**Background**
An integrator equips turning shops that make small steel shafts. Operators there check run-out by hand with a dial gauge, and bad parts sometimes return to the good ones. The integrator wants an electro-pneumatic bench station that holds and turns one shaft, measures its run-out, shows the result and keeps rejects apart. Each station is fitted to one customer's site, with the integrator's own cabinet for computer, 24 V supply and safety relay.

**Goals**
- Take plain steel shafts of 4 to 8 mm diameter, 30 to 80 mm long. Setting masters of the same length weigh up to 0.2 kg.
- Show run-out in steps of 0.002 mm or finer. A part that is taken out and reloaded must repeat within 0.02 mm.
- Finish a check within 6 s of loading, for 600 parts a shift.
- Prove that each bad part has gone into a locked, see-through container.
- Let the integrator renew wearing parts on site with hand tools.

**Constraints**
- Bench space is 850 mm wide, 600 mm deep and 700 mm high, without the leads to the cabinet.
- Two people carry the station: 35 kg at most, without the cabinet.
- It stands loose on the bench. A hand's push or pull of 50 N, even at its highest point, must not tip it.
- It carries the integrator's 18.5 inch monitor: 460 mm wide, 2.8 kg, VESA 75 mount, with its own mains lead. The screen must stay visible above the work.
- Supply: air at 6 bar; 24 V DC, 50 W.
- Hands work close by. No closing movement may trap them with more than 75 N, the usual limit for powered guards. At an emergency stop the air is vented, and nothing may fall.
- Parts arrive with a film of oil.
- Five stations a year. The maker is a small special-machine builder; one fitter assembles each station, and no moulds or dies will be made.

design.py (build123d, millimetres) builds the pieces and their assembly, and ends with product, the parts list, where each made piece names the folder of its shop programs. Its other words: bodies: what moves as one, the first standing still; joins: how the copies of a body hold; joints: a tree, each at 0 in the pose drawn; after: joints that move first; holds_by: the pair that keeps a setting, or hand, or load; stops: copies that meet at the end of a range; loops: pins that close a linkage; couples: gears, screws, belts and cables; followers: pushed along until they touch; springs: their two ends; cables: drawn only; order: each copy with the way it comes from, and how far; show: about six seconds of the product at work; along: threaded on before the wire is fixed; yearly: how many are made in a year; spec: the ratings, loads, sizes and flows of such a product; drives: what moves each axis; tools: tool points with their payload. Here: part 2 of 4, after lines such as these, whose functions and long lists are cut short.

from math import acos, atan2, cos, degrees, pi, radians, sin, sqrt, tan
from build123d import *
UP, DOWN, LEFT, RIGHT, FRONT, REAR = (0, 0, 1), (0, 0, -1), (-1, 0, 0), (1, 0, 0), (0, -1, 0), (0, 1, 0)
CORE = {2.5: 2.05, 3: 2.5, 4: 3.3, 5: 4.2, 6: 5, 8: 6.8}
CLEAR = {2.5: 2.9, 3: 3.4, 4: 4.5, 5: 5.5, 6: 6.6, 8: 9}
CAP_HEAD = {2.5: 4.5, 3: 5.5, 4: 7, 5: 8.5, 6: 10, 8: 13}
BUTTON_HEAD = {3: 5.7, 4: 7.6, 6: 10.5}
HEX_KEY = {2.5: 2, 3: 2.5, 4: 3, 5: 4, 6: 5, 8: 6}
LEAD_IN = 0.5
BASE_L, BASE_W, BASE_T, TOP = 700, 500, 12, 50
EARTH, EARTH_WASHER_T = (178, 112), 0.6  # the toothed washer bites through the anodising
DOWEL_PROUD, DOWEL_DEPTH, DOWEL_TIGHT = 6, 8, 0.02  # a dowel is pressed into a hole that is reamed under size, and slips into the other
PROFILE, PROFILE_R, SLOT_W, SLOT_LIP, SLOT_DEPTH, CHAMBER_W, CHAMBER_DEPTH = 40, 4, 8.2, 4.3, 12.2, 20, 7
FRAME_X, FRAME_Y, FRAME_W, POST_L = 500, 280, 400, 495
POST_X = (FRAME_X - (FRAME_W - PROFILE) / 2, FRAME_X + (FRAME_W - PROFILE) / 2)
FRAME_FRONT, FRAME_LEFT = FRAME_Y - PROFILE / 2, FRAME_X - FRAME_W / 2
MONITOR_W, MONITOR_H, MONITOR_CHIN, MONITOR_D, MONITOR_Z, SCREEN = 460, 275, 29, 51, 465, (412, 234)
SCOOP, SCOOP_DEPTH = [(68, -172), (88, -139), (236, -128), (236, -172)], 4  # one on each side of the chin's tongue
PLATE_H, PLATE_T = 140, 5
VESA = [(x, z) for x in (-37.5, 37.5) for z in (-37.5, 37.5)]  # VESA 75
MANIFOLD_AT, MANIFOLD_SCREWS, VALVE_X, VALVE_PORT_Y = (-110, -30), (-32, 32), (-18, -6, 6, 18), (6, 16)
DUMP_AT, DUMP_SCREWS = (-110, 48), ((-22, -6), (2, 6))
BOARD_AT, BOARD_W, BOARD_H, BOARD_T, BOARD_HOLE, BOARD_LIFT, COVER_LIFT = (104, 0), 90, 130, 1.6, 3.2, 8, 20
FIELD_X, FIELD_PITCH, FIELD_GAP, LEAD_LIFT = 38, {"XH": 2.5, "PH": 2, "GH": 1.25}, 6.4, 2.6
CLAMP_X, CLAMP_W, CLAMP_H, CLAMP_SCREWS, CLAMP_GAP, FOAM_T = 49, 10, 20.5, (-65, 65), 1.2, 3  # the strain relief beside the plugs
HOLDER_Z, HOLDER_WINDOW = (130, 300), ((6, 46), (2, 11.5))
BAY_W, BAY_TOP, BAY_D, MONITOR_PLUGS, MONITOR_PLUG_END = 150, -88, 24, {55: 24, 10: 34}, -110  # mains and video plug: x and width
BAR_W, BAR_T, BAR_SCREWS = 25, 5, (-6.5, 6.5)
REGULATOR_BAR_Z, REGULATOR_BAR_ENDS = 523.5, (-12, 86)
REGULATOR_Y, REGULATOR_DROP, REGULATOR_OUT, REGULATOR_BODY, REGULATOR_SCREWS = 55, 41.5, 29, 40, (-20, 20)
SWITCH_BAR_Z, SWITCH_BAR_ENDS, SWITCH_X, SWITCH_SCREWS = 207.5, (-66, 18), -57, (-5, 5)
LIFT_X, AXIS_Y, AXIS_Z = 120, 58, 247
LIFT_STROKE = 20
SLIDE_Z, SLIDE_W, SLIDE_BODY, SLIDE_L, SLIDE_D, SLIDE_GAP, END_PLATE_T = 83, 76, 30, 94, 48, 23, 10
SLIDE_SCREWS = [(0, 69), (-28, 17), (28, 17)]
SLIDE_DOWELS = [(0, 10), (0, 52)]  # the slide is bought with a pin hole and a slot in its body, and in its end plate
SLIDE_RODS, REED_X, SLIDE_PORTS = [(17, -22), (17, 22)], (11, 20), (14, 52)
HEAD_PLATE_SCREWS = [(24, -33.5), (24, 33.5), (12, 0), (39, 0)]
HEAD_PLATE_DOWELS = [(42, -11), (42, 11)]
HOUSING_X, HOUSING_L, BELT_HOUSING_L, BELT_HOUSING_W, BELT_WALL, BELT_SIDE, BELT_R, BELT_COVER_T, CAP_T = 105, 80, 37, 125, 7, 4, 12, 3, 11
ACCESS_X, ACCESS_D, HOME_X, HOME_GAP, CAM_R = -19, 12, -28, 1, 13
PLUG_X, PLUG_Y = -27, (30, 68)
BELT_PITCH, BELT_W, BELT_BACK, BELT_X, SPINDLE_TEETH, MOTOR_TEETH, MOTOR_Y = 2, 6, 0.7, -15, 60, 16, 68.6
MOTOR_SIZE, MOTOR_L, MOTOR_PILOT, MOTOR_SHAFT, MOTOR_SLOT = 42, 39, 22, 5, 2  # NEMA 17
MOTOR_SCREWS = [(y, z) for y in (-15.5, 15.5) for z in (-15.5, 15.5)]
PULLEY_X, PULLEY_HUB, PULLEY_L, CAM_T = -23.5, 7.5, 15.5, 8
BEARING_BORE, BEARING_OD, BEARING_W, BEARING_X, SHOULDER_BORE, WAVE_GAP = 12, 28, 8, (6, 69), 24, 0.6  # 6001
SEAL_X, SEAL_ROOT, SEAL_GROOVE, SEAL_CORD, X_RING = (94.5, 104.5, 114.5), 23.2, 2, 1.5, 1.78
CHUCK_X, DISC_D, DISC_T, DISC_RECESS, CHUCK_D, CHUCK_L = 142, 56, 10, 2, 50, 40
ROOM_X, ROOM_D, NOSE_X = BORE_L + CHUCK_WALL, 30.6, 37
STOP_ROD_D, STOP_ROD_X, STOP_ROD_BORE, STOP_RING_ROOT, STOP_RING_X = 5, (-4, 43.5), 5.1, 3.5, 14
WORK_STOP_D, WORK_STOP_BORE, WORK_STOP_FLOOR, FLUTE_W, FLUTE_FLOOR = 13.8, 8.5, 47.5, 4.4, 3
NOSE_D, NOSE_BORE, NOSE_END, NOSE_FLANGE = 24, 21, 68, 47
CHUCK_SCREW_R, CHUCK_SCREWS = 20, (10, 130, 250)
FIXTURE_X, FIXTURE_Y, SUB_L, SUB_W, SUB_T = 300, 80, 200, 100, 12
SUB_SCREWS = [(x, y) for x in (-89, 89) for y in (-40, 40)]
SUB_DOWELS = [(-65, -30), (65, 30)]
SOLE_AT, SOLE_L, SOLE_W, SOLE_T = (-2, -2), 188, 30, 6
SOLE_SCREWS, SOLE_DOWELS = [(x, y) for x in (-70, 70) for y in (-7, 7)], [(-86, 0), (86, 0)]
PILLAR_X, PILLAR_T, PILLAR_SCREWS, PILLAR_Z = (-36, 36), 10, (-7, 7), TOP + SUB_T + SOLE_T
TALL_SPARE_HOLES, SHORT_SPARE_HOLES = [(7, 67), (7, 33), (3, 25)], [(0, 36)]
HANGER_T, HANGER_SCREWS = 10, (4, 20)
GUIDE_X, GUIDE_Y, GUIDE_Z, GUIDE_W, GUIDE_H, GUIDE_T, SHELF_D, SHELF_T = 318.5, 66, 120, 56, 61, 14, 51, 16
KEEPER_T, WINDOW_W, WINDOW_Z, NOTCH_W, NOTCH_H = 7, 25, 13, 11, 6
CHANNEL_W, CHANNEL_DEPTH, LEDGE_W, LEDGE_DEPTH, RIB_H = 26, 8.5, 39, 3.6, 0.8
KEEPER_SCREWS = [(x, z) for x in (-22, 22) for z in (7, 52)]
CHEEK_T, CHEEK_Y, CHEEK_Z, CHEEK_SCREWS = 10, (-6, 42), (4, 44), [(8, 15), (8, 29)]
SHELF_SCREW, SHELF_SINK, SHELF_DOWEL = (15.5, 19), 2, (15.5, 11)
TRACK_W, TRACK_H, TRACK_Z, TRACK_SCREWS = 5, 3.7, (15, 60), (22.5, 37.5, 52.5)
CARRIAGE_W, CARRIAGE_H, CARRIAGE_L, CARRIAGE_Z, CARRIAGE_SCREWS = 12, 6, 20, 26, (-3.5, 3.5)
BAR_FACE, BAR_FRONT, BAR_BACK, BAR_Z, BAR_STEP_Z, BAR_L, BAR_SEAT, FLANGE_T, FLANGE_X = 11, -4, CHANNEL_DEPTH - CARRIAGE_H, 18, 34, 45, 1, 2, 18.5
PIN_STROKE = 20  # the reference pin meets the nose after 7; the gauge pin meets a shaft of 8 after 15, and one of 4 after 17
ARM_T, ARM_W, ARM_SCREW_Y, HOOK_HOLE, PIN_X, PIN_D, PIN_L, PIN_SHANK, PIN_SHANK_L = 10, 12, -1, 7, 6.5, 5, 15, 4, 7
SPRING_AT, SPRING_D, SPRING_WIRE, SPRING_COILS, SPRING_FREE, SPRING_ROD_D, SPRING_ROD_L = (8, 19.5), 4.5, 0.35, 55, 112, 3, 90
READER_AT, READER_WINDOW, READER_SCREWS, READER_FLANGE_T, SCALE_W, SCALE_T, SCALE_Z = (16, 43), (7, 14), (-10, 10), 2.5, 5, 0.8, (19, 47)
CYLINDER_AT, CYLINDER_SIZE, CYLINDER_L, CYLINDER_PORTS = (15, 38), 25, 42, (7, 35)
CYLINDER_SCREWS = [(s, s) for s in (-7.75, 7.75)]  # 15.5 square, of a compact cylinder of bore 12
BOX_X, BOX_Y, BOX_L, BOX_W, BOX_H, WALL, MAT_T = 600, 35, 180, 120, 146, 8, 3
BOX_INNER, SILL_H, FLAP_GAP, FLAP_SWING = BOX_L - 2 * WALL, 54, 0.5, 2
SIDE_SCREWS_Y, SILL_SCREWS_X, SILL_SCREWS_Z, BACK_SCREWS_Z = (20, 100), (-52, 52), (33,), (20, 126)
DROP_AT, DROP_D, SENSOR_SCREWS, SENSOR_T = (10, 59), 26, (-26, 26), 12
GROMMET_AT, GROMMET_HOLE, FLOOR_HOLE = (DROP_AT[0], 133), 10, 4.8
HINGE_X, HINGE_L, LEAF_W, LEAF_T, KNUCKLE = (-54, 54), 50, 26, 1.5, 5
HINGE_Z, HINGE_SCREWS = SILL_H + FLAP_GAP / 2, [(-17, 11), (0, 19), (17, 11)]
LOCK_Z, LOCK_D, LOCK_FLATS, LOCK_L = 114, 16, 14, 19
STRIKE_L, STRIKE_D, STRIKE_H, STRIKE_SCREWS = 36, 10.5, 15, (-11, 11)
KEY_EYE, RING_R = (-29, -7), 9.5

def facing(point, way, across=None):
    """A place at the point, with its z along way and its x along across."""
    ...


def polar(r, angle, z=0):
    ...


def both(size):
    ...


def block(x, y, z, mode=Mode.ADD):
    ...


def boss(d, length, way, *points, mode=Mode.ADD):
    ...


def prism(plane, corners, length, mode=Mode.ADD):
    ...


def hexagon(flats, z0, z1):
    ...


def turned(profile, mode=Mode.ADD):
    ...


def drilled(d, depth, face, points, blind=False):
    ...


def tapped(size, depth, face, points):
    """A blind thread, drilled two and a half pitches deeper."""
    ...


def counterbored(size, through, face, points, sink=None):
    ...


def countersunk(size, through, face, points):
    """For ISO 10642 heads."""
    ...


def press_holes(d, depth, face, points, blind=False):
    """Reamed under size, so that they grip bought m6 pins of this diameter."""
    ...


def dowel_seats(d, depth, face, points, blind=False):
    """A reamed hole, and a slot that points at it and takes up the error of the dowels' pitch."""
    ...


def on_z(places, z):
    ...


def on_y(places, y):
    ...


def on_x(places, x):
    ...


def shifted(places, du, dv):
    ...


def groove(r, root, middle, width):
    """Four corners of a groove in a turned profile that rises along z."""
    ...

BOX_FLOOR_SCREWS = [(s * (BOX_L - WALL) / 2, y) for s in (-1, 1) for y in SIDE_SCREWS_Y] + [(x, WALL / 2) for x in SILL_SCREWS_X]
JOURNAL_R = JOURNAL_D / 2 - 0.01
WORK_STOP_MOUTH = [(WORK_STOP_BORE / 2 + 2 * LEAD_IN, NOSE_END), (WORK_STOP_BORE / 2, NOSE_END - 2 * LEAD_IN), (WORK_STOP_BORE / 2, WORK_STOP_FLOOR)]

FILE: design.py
def make_work_stop():
    """Its three prongs close the gaps between the open jaws, and the work is pushed home on its screw's head. It is changed from the front."""
    with BuildPart() as bush:
        turned([(0, STOP_ROD_X[1]), (WORK_STOP_D / 2, STOP_ROD_X[1]), (WORK_STOP_D / 2, NOSE_END), *WORK_STOP_MOUTH, (0, WORK_STOP_FLOOR)])
        drilled(CLEAR[2.5], WORK_STOP_FLOOR - STOP_ROD_X[1], UP, [(0, 0, WORK_STOP_FLOOR)])
        with PolarLocations(FLUTE_FLOOR, 3):
            block((0, WORK_STOP_D), both(FLUTE_W), (STOP_ROD_X[1], NOSE_END), Mode.SUBTRACT)
    return bush.part


NOSE_PROFILE = [(NOSE_FLANGE / 2 - LEAD_IN, NOSE_X), (NOSE_FLANGE / 2 - 0.01, NOSE_X + LEAD_IN), (NOSE_FLANGE / 2 - 0.01, CHUCK_L), (NOSE_D / 2, CHUCK_L), (NOSE_D / 2, NOSE_END - LEAD_IN), (NOSE_D / 2 - LEAD_IN, NOSE_END)]
NOSE_INSIDE = [(NOSE_BORE / 2 + LEAD_IN, NOSE_END), (NOSE_BORE / 2, NOSE_END - LEAD_IN), (NOSE_BORE / 2, NOSE_X + 1.5), (NOSE_BORE / 2 + 1.5, NOSE_X)]
NOSE_RELIEF = (CHUCK_L + 0.75, NOSE_D - 0.4, 1.5)


def make_nose():
    """The datum: hardened, and ground outside and in at one holding. Its bore centres the work, so the reference pin on its outside sees the same error as the work has from the spindle."""
    with BuildPart() as nose:
        turned(NOSE_PROFILE + NOSE_INSIDE)
        turned(groove(NOSE_D, NOSE_RELIEF[1], NOSE_RELIEF[0], NOSE_RELIEF[2]), Mode.SUBTRACT)
        drilled(CLEAR[4], CHUCK_L - NOSE_X, UP, [polar(CHUCK_SCREW_R, a, CHUCK_L) for a in CHUCK_SCREWS])
    return nose.part


# ---------------------------------------------------------------- fixture

SOLE_X, SOLE_Y = FIXTURE_X + SOLE_AT[0], FIXTURE_Y + SOLE_AT[1]
HANGER_Z = GUIDE_Z + CHEEK_Z[1]
HANGER_X = SOLE_X + PILLAR_X[0] + PILLAR_T / 2
HANGER_L = GUIDE_X - GUIDE_W / 2 - HANGER_X


def make_sub_plate():
    with BuildPart() as plate:
        block(both(SUB_L), both(SUB_W), (0, SUB_T))
        counterbored(6, SUB_T, UP, on_z(SUB_SCREWS, SUB_T))
        dowel_seats(6, DOWEL_DEPTH, DOWN, on_z(SUB_DOWELS, 0), blind=True)
        drilled(5, SUB_T, UP, on_z(shifted(SOLE_SCREWS, *SOLE_AT), SUB_T))
        press_holes(5, SUB_T, UP, on_z(shifted(SOLE_DOWELS, *SOLE_AT), SUB_T))
    return plate.part


def make_sole():
    with BuildPart() as sole:
        block(both(SOLE_L), both(SOLE_W), (0, SOLE_T))
        drilled(CLEAR[5], SOLE_T, UP, on_z(SOLE_SCREWS, SOLE_T))
        dowel_seats(5, SOLE_T, UP, on_z(SOLE_DOWELS, SOLE_T))
        countersunk(5, SOLE_T, DOWN, [(x, y, 0) for x in PILLAR_X for y in PILLAR_SCREWS])
    return sole.part


def pillar(height, spare_holes):
    block(both(PILLAR_T), both(SOLE_W), (0, height))
    tapped(5, 11.5, DOWN, [(0, y, 0) for y in PILLAR_SCREWS])
    drilled(5, PILLAR_T, LEFT, on_x(spare_holes, -PILLAR_T / 2))


def make_tall_pillar():
    with BuildPart() as tall:
        pillar(HANGER_Z + HANGER_T - PILLAR_Z, TALL_SPARE_HOLES)
        drilled(CLEAR[4], PILLAR_T, LEFT, [(-PILLAR_T / 2, y, HANGER_Z + HANGER_T / 2 - PILLAR_Z) for y in PILLAR_SCREWS])
    return tall.part


def make_short_pillar():
    height = GUIDE_Z - PILLAR_Z
    with BuildPart() as short:
        pillar(height, SHORT_SPARE_HOLES)
        tapped(4, 8, UP, [(0, GUIDE_Y + SHELF_SCREW[1] - SOLE_Y, height)])
        press_holes(4, DOWEL_PROUD + 1, UP, [(0, GUIDE_Y + SHELF_DOWEL[1] - SOLE_Y, height)], blind=True)
    return short.part


def make_hanger():
    with BuildPart() as hanger:
        block((0, HANGER_L), both(SOLE_W), (0, HANGER_T))
        tapped(4, 7.5, LEFT, [(0, y, HANGER_T / 2) for y in PILLAR_SCREWS])
        drilled(CLEAR[4], HANGER_T, UP, [(HANGER_L - CHEEK_T / 2, GUIDE_Y + y - SOLE_Y, HANGER_T) for y in HANGER_SCREWS])
    return hanger.part


def make_cheek():
    with BuildPart() as cheek:
        block(both(CHEEK_T), CHEEK_Y, CHEEK_Z)
        drilled(CLEAR[4], CHEEK_T, LEFT, on_x(CHEEK_SCREWS, -CHEEK_T / 2))
        tapped(4, 7.5, UP, [(0, y, CHEEK_Z[1]) for y in HANGER_SCREWS])
    return cheek.part


CYLINDERS, SPRINGS, READERS = ([(s * u, v) for s in (-1, 1)] for u, v in (CYLINDER_AT, SPRING_AT, READER_AT))
TRACK_HOLES, READER_HOLES = [(s * PIN_X, z) for s in (-1, 1) for z in TRACK_SCREWS], [(x, z + dz) for x, z in READERS for dz in READER_SCREWS]
SPRING_L, RIB_W = BAR_Z + BAR_L - SHELF_T, 2 * PIN_X - TRACK_W


def make_guide_block():
    """Both ball guides lie against the rib in its channel. The read heads look through its two windows from behind."""
    with BuildPart() as guide:
        block(both(GUIDE_W), (0, GUIDE_T), (0, GUIDE_H))
        block(both(GUIDE_W), (0, SHELF_D), (0, SHELF_T))
        block(both(LEDGE_W), (0, LEDGE_DEPTH), (0, GUIDE_H), Mode.SUBTRACT)
        block(both(CHANNEL_W), (0, CHANNEL_DEPTH), (0, GUIDE_H), Mode.SUBTRACT)
        block(both(RIB_W), (CHANNEL_DEPTH - RIB_H, CHANNEL_DEPTH), (0, GUIDE_H))
        with BuildSketch(Plane.XZ), Locations(*READERS):
            RectangleRounded(*READER_WINDOW, 2.2)
        extrude(amount=-GUIDE_T, mode=Mode.SUBTRACT)
        drilled(CLEAR[2.5], GUIDE_T - CHANNEL_DEPTH, REAR, on_y(TRACK_HOLES, GUIDE_T))
        tapped(2.5, 4.5, REAR, on_y(READER_HOLES, GUIDE_T))
        drilled(CLEAR[3], SHELF_T, UP, on_z(SPRINGS, SHELF_T))
        tapped(3, 6, FRONT, on_y(KEEPER_SCREWS, 0))
        for side in (-1, 1):
            tapped(4, 7.5, (side, 0, 0), on_x(CHEEK_SCREWS, side * GUIDE_W / 2))
        tapped(3, 7.5, UP, on_z([p for at in CYLINDERS for p in shifted(CYLINDER_SCREWS, *at)], SHELF_T))
        counterbored(4, SHELF_T, UP, on_z([SHELF_SCREW], SHELF_T), SHELF_SINK)
        drilled(4, DOWEL_DEPTH, DOWN, on_z([SHELF_DOWEL], 0), blind=True)
    return guide.part


def make_keeper():
    """It covers the scales, and touches neither bar."""
    with BuildPart() as keeper:
        with BuildSketch(Plane.XZ):
            Rectangle(GUIDE_W, GUIDE_H, align=(Align.CENTER, Align.MIN))
            with Locations((0, WINDOW_Z)):
                RectangleRounded(WINDOW_W, GUIDE_H, 5.5, align=(Align.CENTER, Align.MIN), mode=Mode.SUBTRACT)
            SlotOverall(2 * NOTCH_H, NOTCH_W, 90, mode=Mode.SUBTRACT)
        extrude(amount=KEEPER_T)
        counterbored(3, KEEPER_T, FRONT, on_y(KEEPER_SCREWS, -KEEPER_T))
    return keeper.part


def make_slide_bar():
    """Its thin end is screwed to the carriage, and its flange carries the scale."""
    top = BAR_Z + BAR_L + BAR_SEAT
    with BuildPart() as bar:
        block((PIN_X - BAR_FACE / 2, FLANGE_X), (BAR_BACK - FLANGE_T, BAR_BACK), (BAR_Z, top))
        block((PIN_X - BAR_FACE / 2, PIN_X + BAR_FACE / 2), (BAR_FRONT, BAR_BACK), (BAR_STEP_Z, top))
        drilled(CLEAR[2.5], FLANGE_T, REAR, [(PIN_X, BAR_BACK, CARRIAGE_Z + dz) for dz in CARRIAGE_SCREWS])
        tapped(3, 7.5, UP, [(PIN_X, ARM_SCREW_Y, top)])
    return bar.part


def make_left_slide_bar():
    with BuildPart() as left:
        add(mirror(make_slide_bar(), Plane.YZ, mode=Mode.PRIVATE))
    return left.part


def make_pin_spring():
    return make_ring(SPRING_D - 2 * SPRING_WIRE, SPRING_D, SPRING_L)


def arm(side):
    """A slot keeps it square on its bar. The cylinder's rod passes it freely, and only draws it down by the nut."""
    knee = (side * PIN_X, 12)
    rod_end = (side * CYLINDER_AT[0], CYLINDER_AT[1])
    pin = (side * PIN_X, AXIS_Y - GUIDE_Y)
    with BuildPart() as lever:
        with BuildSketch():
            Polygon((pin[0] - ARM_W / 2, pin[1] - 5), (pin[0] + ARM_W / 2, pin[1] - 5), (knee[0] + ARM_W / 2, knee[1]), (rod_end[0] + ARM_W / 2, rod_end[1] - 5), (rod_end[0] + ARM_W / 2, rod_end[1] + 6),
                    (rod_end[0] - ARM_W / 2, rod_end[1] + 6), (rod_end[0] - ARM_W / 2, rod_end[1] - 5), (knee[0] - ARM_W / 2, knee[1]), align=None)
            fillet([v for v in vertices() if 0 < v.Y < rod_end[1]], 6)
            fillet([v for v in vertices() if v.Y > rod_end[1]], 4)
        extrude(amount=ARM_T)
        drilled(PIN_SHANK, ARM_T, UP, on_z([pin], ARM_T))
        block(both(GUIDE_W), (BAR_FRONT - 0.02, BAR_BACK + 0.02), (0, BAR_SEAT), Mode.SUBTRACT)
        counterbored(3, ARM_T, UP, [(side * PIN_X, ARM_SCREW_Y, ARM_T)])
        press_holes(SPRING_ROD_D, ARM_T, UP, [(side * SPRING_AT[0], SPRING_AT[1], ARM_T)])
        drilled(HOOK_HOLE, ARM_T, UP, on_z([rod_end], ARM_T))
    return lever.part


def make_right_arm():
    return arm(1)


def make_left_arm():
    with BuildPart() as left:
        add(mirror(make_right_arm(), Plane.YZ, mode=Mode.PRIVATE))
    return left.part


PIN_PROFILE = [(PIN_SHANK / 2 - 0.3, -PIN_SHANK_L), (PIN_SHANK / 2 + 0.01, 1 - PIN_SHANK_L), (PIN_SHANK / 2 + 0.01, 0), (PIN_D / 2, 0), (PIN_D / 2, PIN_L - LEAD_IN), (PIN_D / 2 - LEAD_IN, PIN_L)]


def make_gauge_pin():
    with BuildPart() as pin:
        turned([(0, -PIN_SHANK_L), *PIN_PROFILE, (0, PIN_L)])
    return pin.part


# ---------------------------------------------------------------- reject box

SIDE_HOLES = [(WALL / 2, z) for z in SILL_SCREWS_Z] + [(BOX_W - WALL / 2, z) for z in BACK_SCREWS_Z]
STRIKE_Y = WALL + STRIKE_D / 2
LID_SCREWS = BOX_FLOOR_SCREWS[:4] + [(x, STRIKE_Y) for x in STRIKE_SCREWS]
SENSOR_PLACES = [(DROP_AT[0] + x, DROP_AT[1]) for x in SENSOR_SCREWS]


def leaf_screws(side):
    return [(x + dx, HINGE_Z + side * dz) for x in HINGE_X for dx, dz in HINGE_SCREWS]


def make_box_side():
    with BuildPart() as side:
        block(both(WALL), (0, BOX_W), (0, BOX_H))
        drilled(CLEAR[4], WALL, LEFT, on_x(SIDE_HOLES, -WALL / 2))
        tapped(4, 14.5, DOWN, [(0, y, 0) for y in SIDE_SCREWS_Y])
        tapped(3, 13, UP, [(0, y, BOX_H) for y in SIDE_SCREWS_Y])
    return side.part


def cross_wall(height, screws):
    block(both(BOX_INNER), (0, WALL), (0, height))
    for end in (-1, 1):
        tapped(4, 10, (end, 0, 0), [(end * BOX_INNER / 2, WALL / 2, z) for z in screws])


def make_box_back():
    with BuildPart() as back:
        cross_wall(BOX_H, BACK_SCREWS_Z)
        drilled(GROMMET_HOLE, WALL, FRONT, on_y([GROMMET_AT], 0))  # the ring sensor's plug passes here
    return back.part


def make_box_sill():
    with BuildPart() as sill:
        cross_wall(SILL_H, SILL_SCREWS_Z)
        tapped(4, 14.5, DOWN, [(x, WALL / 2, 0) for x in SILL_SCREWS_X])
        drilled(3, WALL, FRONT, on_y(leaf_screws(-1), 0))
    return sill.part


def make_box_flap():
    with BuildPart() as flap:
        block(both(BOX_INNER - 2 * FLAP_GAP), (0, WALL), (SILL_H + FLAP_GAP, BOX_H - FLAP_SWING))
        with BuildSketch(Plane.XZ), Locations((0, LOCK_Z)):
            Circle(LOCK_D / 2 + 0.15)
            Rectangle(LOCK_FLATS + 0.3, 2 * LOCK_D, mode=Mode.INTERSECT)
        extrude(amount=-WALL, mode=Mode.SUBTRACT)
        drilled(3, WALL, FRONT, on_y(leaf_screws(1), 0))
    return flap.part


def make_box_lid():
    with BuildPart() as lid:
        block(both(BOX_L), (0, BOX_W), (0, WALL))
        drilled(DROP_D, WALL, UP, on_z([DROP_AT], WALL))
        counterbored(3, WALL, UP, on_z(LID_SCREWS, WALL))
        drilled(4, WALL, UP, on_z(SENSOR_PLACES, WALL))
    return lid.part


def make_mat():
    with BuildPart() as mat:
        block(both(BOX_L), (0, BOX_W), (0, MAT_T))
        drilled(DROP_D, MAT_T, UP, on_z([DROP_AT], MAT_T))
    return mat.part


def make_strike():
    """The flap shuts against its front, and the lock's cam turns up behind it."""
    with BuildPart() as strike:
        block(both(STRIKE_L), both(STRIKE_D), (-STRIKE_H, 0))
        drilled(3, STRIKE_H, UP, [(x, 0, 0) for x in STRIKE_SCREWS])
    return strike.part


# ---------------------------------------------------------------- standard parts

def socket(size, top, depth):
    prism(Plane.XY.offset(top - depth), [polar(size / sqrt(3), 60 * k) for k in range(6)], depth, Mode.SUBTRACT)


def shank(size, length):
    return [(0, -length), (0.38 * size, -length), (size / 2, 0.12 * size - length)]


def make_cap_screw(size, length):
    r = CAP_HEAD[size] / 2
    with BuildPart() as screw:
        turned([*shank(size, length), (size / 2, 0), (r, 0), (r, 0.9 * size), (r - 0.1 * size, size), (0, size)])
        socket(HEX_KEY[size], size, 0.55 * size)
    return screw.part


def make_button_screw(size, length, pinned=False):
    """A pin in the hexagon keeps plain keys out."""
    r, h = BUTTON_HEAD[size] / 2, 0.55 * size
    with BuildPart() as screw:
        turned([*shank(size, length), (size / 2, 0), (r, 0), (r, 0.15 * h), (0.9 * r, 0.4 * h), (0.7 * r, 0.75 * h), (0.42 * r, h), (0, h)])
        socket(0.62 * size, h, 0.6 * h)
        if pinned:
            boss(0.2 * size, 0.7 * h, DOWN, (0, 0, h))
    return screw.part


def make_countersunk_screw(size, length):
    with BuildPart() as screw:
        turned([*shank(size, length), (size / 2, -0.62 * size), (1.12 * size, 0), (0, 0)])
        socket(0.62 * size, 0, 0.4 * size)
    return screw.part


def make_set_screw(size, length):
    with BuildPart() as screw:
        turned([*shank(size, length), (size / 2, 0), (0, 0)])
        socket(size / 2, 0, 0.39 * size)
    return screw.part


def make_hexagon_bolt(size, length, flats, height):
    with BuildPart() as bolt:
        turned([*shank(size, length), (size / 2, 0), (0, 0)])
        hexagon(flats, 0, height)
    return bolt.part


def make_nut(size, flats, height):
    with BuildPart() as nut:
        hexagon(flats, 0, height)
        turned([(size / 2, 0), (flats / 2, 0), (0.6 * flats, 0.06 * flats), (0.6 * flats, height - 0.06 * flats), (flats / 2, height), (size / 2, height)], Mode.INTERSECT)
    return nut.part


def make_insert_nut(size, flats, height, overall):
    with BuildPart() as nut:
        add(make_nut(size, flats, height))
        turned([(size / 2, height), (0.47 * flats, height), (0.4 * flats, overall), (size / 2, overall)])
    return nut.part


def make_flange_nut():
    with BuildPart() as nut:
        add(make_insert_nut(5, 8, 5, 7))
        turned([(2.5, 0), (5.9, 0), (5.9, 1), (4, 1.7), (2.5, 1.7)])
    return nut.part


def make_dowel(d, length):
    with BuildPart() as dowel:
        turned([(0, 0), (0.4 * d, 0), (d / 2, 0.1 * d), (d / 2, length - 0.1 * d), (0.4 * d, length), (0, length)])
    return dowel.part


def make_ring(bore, outside, width):
    with BuildPart() as ring:
        turned([(bore / 2, 0), (outside / 2, 0), (outside / 2, width), (bore / 2, width)])
    return ring.part


def make_o_ring(bore, cord):
    with BuildPart() as ring:
        Torus((bore + cord) / 2, cord / 2)
    return ring.part


def make_x_ring():
    """Drawn with its four lips square, on the middle of its gland"""
    r, h, dip = SEAL_ROOT / 4 + JOURNAL_R / 2, X_RING / 2, X_RING / 6
    corner = [(h - dip, 0), (h, h - 2 * dip), (h, h - dip / 2), (h - dip / 2, h), (h - 2 * dip, h)]
    with BuildPart() as ring:
        turned([(r + u * cos(a) - v * sin(a), u * sin(a) + v * cos(a)) for a in (0, pi / 2, pi, 1.5 * pi) for u, v in corner])
    return ring.part


def make_standoff(length, stud):
    with BuildPart() as standoff:
        hexagon(5.5, 0, length)
        boss(3, stud, DOWN, (0, 0, 0))
        drilled(3, 6, UP, [(0, 0, length)])
    return standoff.part


def make_slot_nut(size, places):
    """For slot 8; z = 0 is the profile's face."""
    with BuildPart() as nut:
        prism(Plane.XZ.offset(min(places) - 8), [(-3.9, -1.8), (-3.9, -SLOT_LIP), (-6.7, -SLOT_LIP), (-6.7, -8), (-4.5, -10.5), (4.5, -10.5), (6.7, -8), (6.7, -SLOT_LIP), (3.9, -SLOT_LIP), (3.9, -1.8)],
              max(places) - min(places) + 16)
        drilled(size, SLOT_DEPTH, UP, [(0, y, 0) for y in places])
    return nut.part


# ---------------------------------------------------------------- bought units

def make_foot_pad():
    with BuildPart() as pad:
        turned([(0, 0), (19.5, 0), (19.5, 4), (17, 8), (9, 18), (4, 18), (4, 10), (0, 10)])
    return pad.part


def make_foot_stud():
    with BuildPart() as stud:
        boss(8, TOP - 13, UP, (0, 0, 10))
        hexagon(12, 18, 23)
    return stud.part


def make_earth_lug():
    with BuildPart() as lug:
        boss(10, 1, UP, (0, 0, 0))
        block((-9, 0), both(4), (0, 1))
        boss(4.4, 8, LEFT, (-7, 0, 2.2))
        drilled(5.3, 1, UP, [(0, 0, 1)])
    return lug.part


def make_end_cap():
    with BuildPart() as cap:
        with BuildSketch():
            RectangleRounded(PROFILE, PROFILE, PROFILE_R)
        extrude(amount=3)
        boss(CORE[8] + 0.06, 10, DOWN, (0, 0, 0))  # the peg has ribs that yield
    return cap.part


def make_cable_holder():
    (x0, x1), (y0, y1) = HOLDER_WINDOW
    with BuildPart() as holder:
        block((-7, x0), (0, PLATE_T), both(14))
        block((x0 - 0.5, x1 + 1.5), (0, y1 + 1.5), both(14))
        block((x0 + 1, x1), (y0, y1), both(14), Mode.SUBTRACT)
        drilled(CLEAR[6], PLATE_T, REAR, [(0, PLATE_T, 0)])
    return holder.part


CLAMP_MIDDLE, CLAMP_OPENING = BOARD_LIFT + BOARD_T + LEAD_LIFT, both(2 * CLAMP_SCREWS[1] - 7)


def clamp_half(heights):
    with BuildPart() as half:
        block(both(CLAMP_W), heights, both(2 * CLAMP_SCREWS[1] + 8))
        with Locations((0, CLAMP_MIDDLE, 0)):
            block(both(CLAMP_W), both(2 * FOAM_T + CLAMP_GAP), CLAMP_OPENING, Mode.SUBTRACT)
        drilled(CLEAR[3], CLAMP_H, REAR, [(0, CLAMP_H, z) for z in CLAMP_SCREWS])
    return half.part


def make_clamp_base():
    return clamp_half((0, CLAMP_MIDDLE))


def make_clamp_cap():
    return clamp_half((CLAMP_MIDDLE, CLAMP_H))


def make_clamp_foam():
    with BuildPart() as strip:
        block(both(CLAMP_W), both(FOAM_T), CLAMP_OPENING)
    return strip.part


SCREEN_Z, SCREEN_SUNK, SCREEN_T, SCREEN_LAP, SCREEN_ROOM, VESA_THREAD = 2, 3, 2, 2, 1.5, 9


def panel(rim, mode=Mode.ADD):
    """The display, which reaches under the bezel."""
    with Locations((0, SCREEN_Z, MONITOR_D - SCREEN_SUNK)):
        block(both(SCREEN[0] + 2 * rim), both(SCREEN[1] + 2 * rim), (-SCREEN_T, 0), mode)


def make_monitor_case():
    """z points to the viewer, from the VESA face."""
    w, h, rim = MONITOR_W / 2, MONITOR_H / 2, 18
    with BuildPart() as case:
        with BuildSketch(Plane.XY.offset(MONITOR_D - rim)):
            with BuildLine():
                Polyline((-w, -h), (-w, h), (w, h), (w, -h))
                ThreePointArc((w, -h), (0, -h - MONITOR_CHIN), (-w, -h))
            make_face()
            fillet(vertices(), 8)
        extrude(amount=rim)
        fillet(case.edges().group_by(Axis.Z)[-1], 7)
        for z, shrink in ((MONITOR_D - rim, 12), (14, 70), (0, 190)):
            with BuildSketch(Plane.XY.offset(z)):
                RectangleRounded(MONITOR_W - shrink, MONITOR_H - 0.6 * shrink, 10 + shrink / 6)
        loft(ruled=True)
        for z, grow in ((MONITOR_D - SCREEN_SUNK, 0), (MONITOR_D, 4)):
            with BuildSketch(Plane.XY.offset(z)), Locations((0, SCREEN_Z)):
                Rectangle(SCREEN[0] + grow, SCREEN[1] + grow)
        loft(ruled=True, mode=Mode.SUBTRACT)
        panel(SCREEN_LAP + SCREEN_ROOM, Mode.SUBTRACT)
        for side in (-1, 1):
            with BuildSketch(Plane.XY.offset(MONITOR_D - SCOOP_DEPTH)) as scoop:
                Polygon(*[(side * x, y) for x, y in SCOOP[::-side]], align=None)
                fillet(vertices().sort_by_distance((side * SCOOP[1][0], SCOOP[1][1], 0))[0], 25)
            extrude(scoop.sketch, SCOOP_DEPTH, dir=UP, mode=Mode.SUBTRACT)
        drilled(4, VESA_THREAD, DOWN, on_z(VESA, 0))
        # A bay under the plate. The plugs of the two leads pull out of it, and are drawn as one with the case
        block(both(BAY_W), (-h, BAY_TOP), (0, BAY_D), Mode.SUBTRACT)
        for x, width in MONITOR_PLUGS.items():
            block((x - width / 2, x + width / 2), (MONITOR_PLUG_END, BAY_TOP), (4, BAY_D - 4))
    return case.part


def make_monitor_screen():
    with BuildPart() as screen:
        panel(SCREEN_LAP)
    return screen.part


G_QUARTER, G_EIGHTH, BOWL_THREAD, GAUGE_Z = 13.16, 9.73, 33, 6


def make_regulator_body():
    with BuildPart() as body:
        block(both(REGULATOR_BODY), both(REGULATOR_BODY), (-25, 25))
        chamfer(body.edges().filter_by(Axis.Z), 3.5)
        block(both(REGULATOR_BODY), both(REGULATOR_BODY), both(15))
        for way in (FRONT, REAR):
            drilled(G_QUARTER, 9, way, [Vector(way) * REGULATOR_BODY / 2])  # G1/4
        drilled(8, REGULATOR_BODY, REAR, [(0, REGULATOR_BODY / 2, 0)])
        boss(13, 8, LEFT, (-REGULATOR_BODY / 2, 0, GAUGE_Z))
        drilled(G_EIGHTH, 7, LEFT, [(-REGULATOR_BODY / 2 - 8, 0, GAUGE_Z)])  # G1/8
        drilled(BOWL_THREAD, 8, DOWN, [(0, 0, -25)])
        boss(12, 8, UP, (0, 0, -25))
        drilled(5, 8, DOWN, [(0, 0, -25)])
        drilled(BOWL_THREAD, 8, UP, [(0, 0, 25)])
    return body.part


def make_regulator_bonnet():
    """With its wall bracket. The knob, which is pulled to turn and pushed to lock, is drawn as one with it"""
    with BuildPart() as bonnet:
        block(both(REGULATOR_BODY), both(REGULATOR_BODY), (25, 30))
        chamfer(bonnet.edges().filter_by(Axis.Z), 3.5)
        boss(BOWL_THREAD, 7, DOWN, (0, 0, 25))
        turned([(0, 30), (16, 30), (16, 38), (12.5, 38), (12.5, 41), (13, 41), (12, 67), (10, 69), (0, 69)])
        with PolarLocations(13.2, 12), Locations((0, 0, 58)):
            Cylinder(1.5, 26, mode=Mode.SUBTRACT)
        block((0, REGULATOR_OUT), both(30), (31, 33))
        block((REGULATOR_OUT - 2, REGULATOR_OUT), both(54), (31, REGULATOR_DROP + 10))
        drilled(CLEAR[5], 2, RIGHT, [(REGULATOR_OUT, y, REGULATOR_DROP) for y in REGULATOR_SCREWS])
    return bonnet.part


def make_regulator_bowl():
    with BuildPart() as bowl:
        turned([(14.5, -18), (BOWL_THREAD / 2, -18), (BOWL_THREAD / 2, -25), (17, -25), (16, -84), (14, -92), (9, -97), (4, -98), (4, -96), (8.3, -95), (12.3, -91), (14, -84)])
    return bowl.part


def make_regulator_filter():
    with BuildPart() as element:
        turned([(2.55, -25), (11, -25), (10.5, -44), (2.55, -44)])
    return element.part


def make_regulator_baffle():
    with BuildPart() as baffle:
        turned([(0, -18), (2.5, -18), (2.5, -44), (10, -44), (12, -48), (0, -48)])
    return baffle.part


def make_regulator_drain():
    with BuildPart() as drain:
        turned([(0, -90), (4, -90), (4, -98), (5, -98), (5, -101), (6.5, -101), (6.5, -116), (2, -116), (2, -104), (0, -104)])
    return drain.part


def make_regulator_cock():
    with BuildPart() as cock:
        turned([(0, -86), (4, -86), (5.5, -87.5), (5.5, -92), (4, -92), (4, -90), (0, -90)])
    return cock.part


def make_gauge_case():
    with BuildPart() as case:
        turned([(0, -6), (G_EIGHTH / 2, -6), (G_EIGHTH / 2, 0), (16, 0), (18.5, 2.5), (18.5, 23), (17, 23), (17, 18), (0, 18)])
    return case.part


def make_gauge_dial():
    with BuildPart() as dial:
        turned([(0, 18), (17, 18), (17, 23), (19, 23), (19, 27), (18, 28), (16.5, 28), (16.5, 26.5), (0, 26.5)])
        with Locations((0, 0, 26.5)), PolarLocations(13.5, 11, 45, 297):
            Box(3.5, 0.7, 0.8, mode=Mode.SUBTRACT)
        with Locations(Rotation(0, 0, 45)):
            block((-3, 12), both(1), (26.5, 27.2))
    return dial.part


def elbow(thread, tube, height, reach):
    """A push-in elbow: the thread points down, the tube leaves along x."""
    boss(thread, 0.7 * min(thread, 10), DOWN, (0, 0, 0))
    hexagon(round(thread + 1.6), 0, 0.35 * height)
    turned([(0, 0), (tube / 2 + 2, 0), (tube / 2 + 2, height + tube / 2 + 1.3), (tube / 2 + 1, height + tube / 2 + 2.5), (0, height + tube / 2 + 2.5)])
    boss(tube + 4.4, reach - 2.5, RIGHT, (0, 0, height))
    boss(tube + 3.4, reach, RIGHT, (0, 0, height))
    drilled(tube + 0.1, reach - 3, RIGHT, [(reach, 0, height)])
    drilled(0.6 * tube, 4, RIGHT, [(3.5, 0, height)])
    drilled(0.5 * tube, height + thread, UP, [(0, 0, height)])


ELBOW_H, ELBOW_REACH, SUPPLY_H, SUPPLY_REACH = 8.5, 16, 14, 22


def make_elbow():
    with BuildPart() as fitting:
        elbow(5, 4, ELBOW_H, ELBOW_REACH)
    return fitting.part


def make_flow_valve():
    with BuildPart() as valve:
        elbow(5, 4, ELBOW_H, ELBOW_REACH)
        boss(4, 6, UP, (0, 0, 12))
        boss(6.5, 3.5, UP, (0, 0, 17))
    return valve.part


def make_supply_elbow():
    with BuildPart() as fitting:
        elbow(G_QUARTER, 6, SUPPLY_H, SUPPLY_REACH)
    return fitting.part


SHUT_OFF_Y = 27


def make_shut_off_valve():
    with BuildPart() as valve:
        boss(G_QUARTER, 7, FRONT, (0, 0, 0))
        boss(16, SHUT_OFF_Y + 9, REAR, (0, 0, 0))
        boss(17, 24, UP, (0, SHUT_OFF_Y, -8))
        push_in(6, REAR, (0, SHUT_OFF_Y + 9, 0))
        drilled(8, 6, UP, [(0, SHUT_OFF_Y, 16)])
    return valve.part


def make_shut_off_knob():
    with BuildPart() as knob:
        boss(7.9, 6, DOWN, (0, SHUT_OFF_Y, 16))
        boss(16, 3, UP, (0, SHUT_OFF_Y, 16))
        block((-10, 10), (SHUT_OFF_Y - 2.5, SHUT_OFF_Y + 2.5), (19, 28))
    return knob.part


def push_in(tube, way, *points):
    boss(tube + 4, 7, way, *points)
    drilled(tube + 0.1, 10, way, [Vector(p) + Vector(way) * 7 for p in points])


VALVE_BLOCK, MANIFOLD_H, DUMP_PORTS, MANIFOLD_FEED, MANIFOLD_SOCKET = 21, 50, (-12, 14), (-30, 10), (28, 26)
# Under valve 1: first a piloted check valve, then a twin regulator with two locked knobs and two gauges.
# Under valve 2, which has two coils: first a piloted check valve with a release button, then a regulator with a locked knob, then a throttle plate with two locked needles
VALVE_PLATES, VALVE_PLATE_T, VALVE_PLATE_TOP = (2, 3, 0, 0), 12, 35

def make_manifold():
    with BuildPart() as manifold:
        block(both(76), (0, VALVE_BLOCK), both(MANIFOLD_H))
        for x, plates in zip(VALVE_X, VALVE_PLATES):
            seat = VALVE_BLOCK + plates * VALVE_PLATE_T
            block((x - 5.2, x + 5.2), (seat, seat + 19), (-24, 16))
            for coil in ((16, 34), (-42, -24))[:2 if x == VALVE_X[1] else 1]:
                block((x - 5, x + 5), (seat, seat + 23), coil)
            boss(3, 1, REAR, (x, seat + 19, 8))
            if plates:
                block((x - 5.4, x + 5.4), (VALVE_BLOCK, seat), (-MANIFOLD_H / 2, VALVE_PLATE_TOP))
        boss(9, 12, UP, *[(VALVE_X[0], VALVE_BLOCK + VALVE_PLATE_T * (k + 0.5), VALVE_PLATE_TOP) for k in range(VALVE_PLATES[0])])
        boss(16, 16, REAR, *[(VALVE_X[0] - 13, VALVE_BLOCK, z) for z in (-16, 16)])
        drilled(14, 1, REAR, [(VALVE_X[0] - 13, VALVE_BLOCK + 16, z) for z in (-16, 16)])
        boss(5, 10, UP, *[(VALVE_X[1], VALVE_BLOCK + VALVE_PLATE_T / 2 + y, VALVE_PLATE_TOP) for y in both(VALVE_PLATE_T / 2)])
        boss(9, 12, UP, (VALVE_X[1], VALVE_BLOCK + 1.5 * VALVE_PLATE_T, VALVE_PLATE_TOP))
        boss(6, 4, UP, (VALVE_X[1], VALVE_BLOCK + 2.5 * VALVE_PLATE_T, VALVE_PLATE_TOP))
        push_in(4, DOWN, *[(x, y, -MANIFOLD_H / 2) for x in VALVE_X for y in VALVE_PORT_Y], (*MANIFOLD_FEED, -MANIFOLD_H / 2))
        push_in(6, UP, (*MANIFOLD_FEED, MANIFOLD_H / 2))
        boss(9, 16, DOWN, (31, 5, -MANIFOLD_H / 2), (31, 15, -MANIFOLD_H / 2))
        block((22, MANIFOLD_SOCKET[0] + 6), (VALVE_BLOCK, 32), (14, 34))
        drilled(CLEAR[4], VALVE_BLOCK, REAR, [(x, VALVE_BLOCK, 0) for x in MANIFOLD_SCREWS])
    return manifold.part


def make_dump_valve():
    with BuildPart() as valve:
        block((-28, 22), (0, VALVE_BLOCK), both(24))
        block((22, 48), (0, VALVE_BLOCK + 2), both(22))
        push_in(6, REAR, *[(x, VALVE_BLOCK, 0) for x in DUMP_PORTS])
        boss(11, 14, UP, (0, VALVE_BLOCK / 2, 12))
        drilled(CLEAR[4], VALVE_BLOCK, REAR, on_y(DUMP_SCREWS, VALVE_BLOCK))
    return valve.part


SWITCH_FOOT, SWITCH_PORT, SWITCH_LEAD = 16, (16, -34), (16, -12)


def make_pressure_switch():
    with BuildPart() as switch:
        block((-7, 8), (-SWITCH_FOOT, 0), both(22))
        prism(Plane.YZ.offset(7), [(0, -16), (0, 11), (-24, 11), (-30, 4), (-44, 4), (-48, 0), (-48, -16)], 18)
        push_in(4, DOWN, (*SWITCH_PORT, -16))
        boss(7, 5, DOWN, (*SWITCH_LEAD, -16))
        drilled(CLEAR[3], SWITCH_FOOT, FRONT, [(0, -SWITCH_FOOT, z) for z in SWITCH_SCREWS])
    return switch.part


SLIDE_PISTON_Z, SLIDE_PISTON_T, REED_L = 50, 8, 24
REED_Z = [SLIDE_PISTON_Z - drop + (SLIDE_PISTON_T - REED_L) / 2 for drop in (LIFT_STROKE, 0)]  # each switch is centred on the piston's magnet at its end of the stroke


def make_slide_body():
    with BuildPart() as body:
        block((0, SLIDE_BODY), both(SLIDE_W), (0, SLIDE_L))
        block((SLIDE_BODY, SLIDE_BODY + 8), both(20), (0, SLIDE_L))
        for x in REED_X:
            drilled(4, SLIDE_L, UP, [(x, 2.4 - SLIDE_W / 2, SLIDE_L)])
            block((x - 1.5, x + 1.5), (-SLIDE_W / 2, 2 - SLIDE_W / 2), (0, SLIDE_L), Mode.SUBTRACT)
        block((25, 27), (-SLIDE_W / 2, 1 - SLIDE_W / 2), (0, SLIDE_L), Mode.SUBTRACT)
        drilled(10.1, SLIDE_L - SLIDE_PISTON_Z, UP, on_z(SLIDE_RODS, SLIDE_L))
        drilled(20.1, LIFT_STROKE + 9, UP, on_z(SLIDE_RODS, SLIDE_PISTON_Z + SLIDE_PISTON_T))
        drilled(5, 12, LEFT, on_x(SLIDE_SCREWS, 0))
        dowel_seats(4, DOWEL_DEPTH, LEFT, on_x(SLIDE_DOWELS, 0))
        drilled(5, 5, REAR, [(SLIDE_BODY / 2, SLIDE_W / 2, z) for z in SLIDE_PORTS])
    return body.part


def make_slide_table():
    top = SLIDE_L + SLIDE_GAP
    with BuildPart() as table:
        block((SLIDE_BODY + 0.5, SLIDE_D), both(SLIDE_W), (SLIDE_GAP, top))
        block((SLIDE_BODY, SLIDE_BODY + 8.05), both(20.1), (0, top), Mode.SUBTRACT)
        block((3, SLIDE_D), both(SLIDE_W), (top, top + END_PLATE_T))
        boss(10, top - SLIDE_PISTON_Z, UP, *on_z(SLIDE_RODS, SLIDE_PISTON_Z))
        boss(20, SLIDE_PISTON_T, UP, *on_z(SLIDE_RODS, SLIDE_PISTON_Z))
        drilled(5, END_PLATE_T + 1.5, UP, on_z(HEAD_PLATE_SCREWS, top + END_PLATE_T))
        dowel_seats(4, 9, UP, on_z(HEAD_PLATE_DOWELS, top + END_PLATE_T))
        for y in (-SLIDE_W / 2, SLIDE_W / 2 - 0.5):
            block((SLIDE_BODY, SLIDE_D), (y, y + 0.5), (top - 0.5, top), Mode.SUBTRACT)
        block((SLIDE_D - 0.5, SLIDE_D), both(SLIDE_W), (top - 0.5, top), Mode.SUBTRACT)
        drilled(4.5, 8, FRONT, [(36, -SLIDE_W / 2, 88)])
        block((34, 42), (-SLIDE_W / 2, 0.4 - SLIDE_W / 2), (27, 60), Mode.SUBTRACT)
    return table.part


def make_groove_sensor():
    with BuildPart() as sensor:
        boss(4, REED_L, UP, (0, 0, 0))
        block(both(2.8), (-2.4, 0), (0, REED_L))
    return sensor.part


ENCODER_D, ENCODER_L, MOTOR_SHAFT_L, MOTOR_FLAT, MOTOR_STACK = 28, 9, 24, 0.5, (10 - MOTOR_L, -10)


def motor_section(z, corner):
    h = MOTOR_SIZE / 2
    prism(Plane.XY.offset(z[0]), [(h, corner - h), (h, h - corner), (h - corner, h), (corner - h, h), (-h, h - corner), (-h, corner - h), (corner - h, -h), (h - corner, -h)], z[1] - z[0])


def make_motor_case():
    with BuildPart() as case:
        motor_section((-MOTOR_L, MOTOR_STACK[0]), 3)
        motor_section((MOTOR_STACK[1], 0), 3)
        boss(28, MOTOR_L, DOWN, (0, 0, 0))
        boss(MOTOR_PILOT, 2, UP, (0, 0, 0))
        boss(ENCODER_D, ENCODER_L, DOWN, (0, 0, -MOTOR_L))
        drilled(MOTOR_SHAFT + 0.1, MOTOR_L, UP, [(0, 0, 2)])
        drilled(24.4, 18, UP, [(0, 0, -9)])
        drilled(3, 6, UP, on_z(MOTOR_SCREWS, 0))
    return case.part


def make_motor_stack():
    with BuildPart() as stack:
        motor_section(MOTOR_STACK, 5)
        drilled(28, MOTOR_L, UP, [(0, 0, 0)])
    return stack.part


def make_motor_rotor():
    with BuildPart() as rotor:
        boss(MOTOR_SHAFT, MOTOR_SHAFT_L + 33, DOWN, (0, 0, MOTOR_SHAFT_L))
        boss(24, 17.8, DOWN, (0, 0, -9.1))
        block(both(MOTOR_SHAFT), (MOTOR_SHAFT / 2 - MOTOR_FLAT, MOTOR_SHAFT), (6, MOTOR_SHAFT_L), Mode.SUBTRACT)
    return rotor.part


def make_wave_spring():
    """Drawn flat, as high as the gap that it is squeezed into"""
    return make_ring(22, BEARING_OD - 0.5, WAVE_GAP)


SPINDLE_NUT_H = 7.6


def make_spindle_nut():
    with BuildPart() as nut:
        turned([(BEARING_BORE / 2, 0), (8.5, 0), (10.5, -1.5), (10.5, -5), (9, -5), (8, -SPINDLE_NUT_H), (BEARING_BORE / 2, -SPINDLE_NUT_H)])
        with PolarLocations(10.5, 4):
            Box(3, 3, 2 * SPINDLE_NUT_H, mode=Mode.SUBTRACT)
    return nut.part


def pulley_r(teeth):
    return teeth * BELT_PITCH / (2 * pi) - 0.25


SET_SCREW_Z, MOTOR_HUB, MOTOR_SET_SCREWS = ACCESS_X - PULLEY_X, 15, {90: MOTOR_SHAFT / 2 - MOTOR_FLAT, 0: MOTOR_SHAFT / 2}


def make_pulley(teeth, bore, hub, screws, flange=0):
    with BuildPart() as pulley:
        with BuildSketch(Plane.XY.offset(PULLEY_HUB)):
            Circle(pulley_r(teeth))
            with PolarLocations(pulley_r(teeth) - 0.15, teeth):
                Circle(0.6, mode=Mode.SUBTRACT)
        extrude(amount=PULLEY_L - PULLEY_HUB)
        boss(hub, PULLEY_HUB, UP, (0, 0, 0))
        if flange:
            boss(flange, 0.6, UP, (0, 0, PULLEY_HUB), (0, 0, PULLEY_L - 0.6))
        drilled(bore, PULLEY_L, UP, [(0, 0, PULLEY_L)])
        for angle in screws:
            drilled(4, hub / 2, polar(1, angle), [polar(hub / 2, angle, SET_SCREW_Z)])
    return pulley.part


def make_belt():
    """Its back, without the teeth"""
    with BuildPart() as belt:
        for grow, mode in ((BELT_BACK, Mode.ADD), (0, Mode.SUBTRACT)):
            big, small = pulley_r(SPINDLE_TEETH) + grow, pulley_r(MOTOR_TEETH) + grow
            x, y, _ = polar(1, degrees(acos((big - small) / MOTOR_Y)))
            with BuildSketch():
                with BuildLine():
                    back = ThreePointArc((big * x, big * y), (-big, 0), (big * x, -big * y))
                    nose = ThreePointArc((MOTOR_Y + small * x, -small * y), (MOTOR_Y + small, 0), (MOTOR_Y + small * x, small * y))
                    Line(back @ 1, nose @ 0)
                    Line(nose @ 1, back @ 0)
                make_face()
            extrude(amount=BELT_W, mode=mode)
    return belt.part


HOME_L, HOME_PLUG_L, PLUG_H, PLUG_ENDS = 42, 24, 21, (22, 78)


def make_home_switch():
    with BuildPart() as switch:
        boss(8, HOME_L, DOWN, (0, 0, 0))
        boss(9.5, 7, UP, (0, 0, -HOME_L))
    return switch.part


def make_home_plug():
    with BuildPart() as plug:
        turned([(0, -HOME_L), (4.5, -HOME_L), (4.5, -HOME_L - 14), (3, -HOME_L - HOME_PLUG_L), (0, -HOME_L - HOME_PLUG_L)])
    return plug.part


def make_motor_plug():
    with BuildPart() as plug:
        prism(Plane.YZ.offset(-9), [(PLUG_ENDS[0], 0), (PLUG_ENDS[1], 0), (PLUG_ENDS[1], -PLUG_H), (PLUG_ENDS[0], -PLUG_H)], 18)
        fillet(plug.edges().filter_by(Axis.Y).group_by(Axis.Z)[0], 3)
        boss(8, 20, (-0.8, 0, -0.6), (-5, PLUG_ENDS[1] - 4.5, -10))
        drilled(CLEAR[3], PLUG_H, UP, [(0, y, 0) for y in PLUG_Y])
    return plug.part


def make_blanking_plug():
    with BuildPart() as plug:
        turned([(0, -BELT_SIDE), (ACCESS_D / 2 - 0.4, -BELT_SIDE), (ACCESS_D / 2 + 0.2, 1 - BELT_SIDE), (ACCESS_D / 2 + 0.2, 0), (8, 0), (7.6, 0.8), (5, 1.3), (0, 1.5)])
    return plug.part


CYLINDER_PISTON_Z, ROD_SHOULDER, STUD_L = 6, BAR_Z + BAR_L - SHELF_T, 18


def make_cylinder_body():
    with BuildPart() as body:
        block(both(CYLINDER_SIZE), both(CYLINDER_SIZE), (0, CYLINDER_L))
        chamfer(body.edges().filter_by(Axis.Z), 1)
        drilled(6.1, CYLINDER_L - CYLINDER_PISTON_Z, UP, [(0, 0, CYLINDER_L)])
        boss(12.1, PIN_STROKE + 10, UP, (0, 0, CYLINDER_PISTON_Z), mode=Mode.SUBTRACT)
        counterbored(3, CYLINDER_L, UP, on_z(CYLINDER_SCREWS, CYLINDER_L))
        drilled(5, 5, REAR, [(0, CYLINDER_SIZE / 2, z) for z in CYLINDER_PORTS])
    return body.part


def make_cylinder_rod():
    with BuildPart() as rod:
        turned([(0, CYLINDER_PISTON_Z), (6, CYLINDER_PISTON_Z), (6, CYLINDER_PISTON_Z + 10), (3, CYLINDER_PISTON_Z + 10), (3, ROD_SHOULDER), (2.5, ROD_SHOULDER), (2.5, ROD_SHOULDER + STUD_L), (0, ROD_SHOULDER + STUD_L)])
        for y in ((-3, -2.5), (2.5, 3)):
            block(both(6), y, (CYLINDER_L + 0.5, ROD_SHOULDER - 1), Mode.SUBTRACT)
    return rod.part


def make_guide_rail():
    """Tapped from below. y = 0 is its seat."""
    with BuildPart() as track:
        block(both(TRACK_W), (-TRACK_H, 0), TRACK_Z)
        for side in (-1, 1):
            boss(1, TRACK_Z[1] - TRACK_Z[0], UP, (side * TRACK_W / 2, 1.2 - TRACK_H, TRACK_Z[0]), mode=Mode.SUBTRACT)
        drilled(2.5, TRACK_H, REAR, [(0, 0, z) for z in TRACK_SCREWS])
    return track.part


def make_guide_carriage():
    """Its preloaded balls are drawn as two ridges in the rail's grooves"""
    with BuildPart() as carriage, Locations((0, 0, CARRIAGE_Z)):
        block(both(CARRIAGE_W), (-CARRIAGE_H, -1.2), both(CARRIAGE_L))
        block(both(TRACK_W + 0.2), (-TRACK_H - 0.1, 0), both(CARRIAGE_L), Mode.SUBTRACT)
        boss(0.99, CARRIAGE_L, UP, *[(side * TRACK_W / 2, 1.2 - TRACK_H, -CARRIAGE_L / 2) for side in (-1, 1)])
        boss(2.5, CARRIAGE_H - TRACK_H, REAR, *[(0, -CARRIAGE_H, z) for z in CARRIAGE_SCREWS], mode=Mode.SUBTRACT)
    return carriage.part


READER_LEAD = (0, 7.3, 4)


def make_position_transmitter():
    """The linear encoder's read head; y = 0 is its flange's seat."""
    with BuildPart() as head:
        block(both(6), (LEDGE_DEPTH - GUIDE_T, 0), both(10))
        block(both(8), (0, READER_FLANGE_T), both(26))
        block(both(8), (0, READER_LEAD[1] + 2), both(2 * READER_LEAD[2]))
        drilled(CLEAR[2.5], READER_FLANGE_T, REAR, [(0, READER_FLANGE_T, z) for z in READER_SCREWS])
    return head.part


def make_encoder_scale():
    with BuildPart() as tape:
        block(both(SCALE_W), (0, SCALE_T), SCALE_Z)
    return tape.part


def make_ring_sensor():
    with BuildPart() as sensor:
        boss(42, SENSOR_T, DOWN, (0, 0, 0))
        block(both(64), both(16), (-SENSOR_T, 0))
        block(both(16), (0, 30), (-SENSOR_T, 0))
        drilled(DROP_D, SENSOR_T, UP, [(0, 0, 0)])
        drilled(CLEAR[4], SENSOR_T, UP, [(x, 0, 0) for x in SENSOR_SCREWS])
    return sensor.part


def make_grommet():
    r = GROMMET_HOLE / 2
    with BuildPart() as grommet:
        turned([(1.8, -2), (r - 0.5, -2), (r + 1, -0.5), (r + 1, 0), (r + 0.1, 0), (r + 0.1, WALL), (r + 2, WALL), (r + 2, WALL + 1), (r + 1, WALL + 2), (1.8, WALL + 2)])
    return grommet.part


def make_leaf(side):
    """Half a butt hinge, about the pin: the lower leaf carries the pin and three knuckles, the upper leaf two."""
    step = HINGE_L / 5
    with BuildPart() as leaf:
        block(both(HINGE_L), (KNUCKLE / 2 - LEAF_T, KNUCKLE / 2), sorted((side * (KNUCKLE / 2 + 0.2), side * LEAF_W)))
        fillet(leaf.edges().filter_by(Axis.Y).group_by(Axis.Z)[0 if side < 0 else -1], 3)
        for k in (0, 2, 4) if side < 0 else (1, 3):
            x = k * step - HINGE_L / 2
            boss(KNUCKLE, step - 0.1, RIGHT, (x + 0.05, 0, 0))
            block((x + 0.05, x + step - 0.05), (KNUCKLE / 2 - LEAF_T, KNUCKLE / 2), sorted((0, side * KNUCKLE)))
        boss(2.5 if side < 0 else 2.56, HINGE_L - 0.1, RIGHT, (0.05 - HINGE_L / 2, 0, 0), mode=Mode.ADD if side < 0 else Mode.SUBTRACT)
        drilled(CLEAR[3], LEAF_T, REAR, [(x, KNUCKLE / 2, side * z) for x, z in HINGE_SCREWS])
    return leaf.part


LOCK_BEZEL, LOCK_CAM_T, LOCK_SQUARE, KEY_T = 4, 2, 6, 5


def make_lock_body():
    """z points into the box, from the flap's face."""
    with BuildPart() as body:
        boss(LOCK_D, LOCK_L, UP, (0, 0, 0))
        block(both(LOCK_FLATS), both(LOCK_D), (0, LOCK_L), Mode.INTERSECT)
        turned([(0, 0), (10.5, 0), (10.5, -1.5), (8.5, -LOCK_BEZEL), (0, -LOCK_BEZEL)])
        drilled(11.1, LOCK_L + LOCK_BEZEL, UP, [(0, 0, LOCK_L)])
        drilled(13.1, 2, DOWN, [(0, 0, -LOCK_BEZEL)])
    return body.part


def make_lock_plug():
    with BuildPart() as plug:
        turned([(0, -LOCK_BEZEL), (6.5, -LOCK_BEZEL), (6.5, 1.95 - LOCK_BEZEL), (5.5, 1.95 - LOCK_BEZEL), (5.5, LOCK_L + 0.1), (0, LOCK_L + 0.1)])
        block(both(LOCK_SQUARE), both(LOCK_SQUARE), (LOCK_L, LOCK_L + LOCK_CAM_T))
        block(both(2), both(7), (-LOCK_BEZEL, 12), Mode.SUBTRACT)
        drilled(3, 6, UP, [(0, 0, LOCK_L + LOCK_CAM_T)])
    return plug.part


def make_lock_cam():
    with BuildPart() as cam:
        with BuildSketch(Plane.XY.offset(LOCK_L + 0.1)):
            with Locations((0, 8.5)):
                SlotCenterToCenter(17, 15, rotation=90)
            Rectangle(LOCK_SQUARE + 0.04, LOCK_SQUARE + 0.04, mode=Mode.SUBTRACT)
        extrude(amount=LOCK_CAM_T)
    return cam.part


def make_key_blade():
    with BuildPart() as blade:
        block(both(2), both(7), (-18, 12))
    return blade.part


def make_key_bow():
    with BuildPart() as bow:
        with BuildSketch(Plane.YZ.offset(-KEY_T / 2)), Locations((0, -21)):
            RectangleRounded(23, 25, 4)
        extrude(amount=KEY_T)
        add(make_key_blade(), mode=Mode.SUBTRACT)
        drilled(4, KEY_T, RIGHT, [(KEY_T / 2, KEY_EYE[1], KEY_EYE[0])])
    return bow.part


# ---------------------------------------------------------------- where the units stand

BASE = Pos(0, 0, TOP)
LUG = BASE * Pos(*EARTH, EARTH_WASHER_T)
PANEL = Pos(FRAME_X, FRAME_FRONT, MONITOR_Z)
MONITOR = PANEL * facing((0, -PLATE_T, 0), FRONT, RIGHT)
MANIFOLD, DUMP = (PANEL * Pos(x, 0, z) for x, z in (MANIFOLD_AT, DUMP_AT))
BOARD = PANEL * facing((BOARD_AT[0], BOARD_LIFT, BOARD_AT[1]), REAR, LEFT)
CLAMP = PANEL * Pos(CLAMP_X, 0, 0)
REGULATOR_BAR = facing((FRAME_LEFT, FRAME_Y, REGULATOR_BAR_Z), LEFT, REAR)
REGULATOR = Pos(FRAME_LEFT - BAR_T - REGULATOR_OUT, FRAME_Y + REGULATOR_Y, REGULATOR_BAR_Z - REGULATOR_DROP)
GAUGE = REGULATOR * facing((-REGULATOR_BODY / 2 - 8, 0, GAUGE_Z), LEFT, DOWN)
SWITCH_BAR = facing((POST_X[0], FRAME_FRONT, SWITCH_BAR_Z), FRONT, RIGHT)
SWITCH = Pos(POST_X[0] + SWITCH_X, FRAME_FRONT - BAR_T, SWITCH_BAR_Z)
HOLDERS = [Pos(x, FRAME_Y + PROFILE / 2, z) for x, heights in zip(POST_X, (HOLDER_Z, HOLDER_Z[1:])) for z in heights]
LIFT = Pos(LIFT_X, AXIS_Y, TOP)
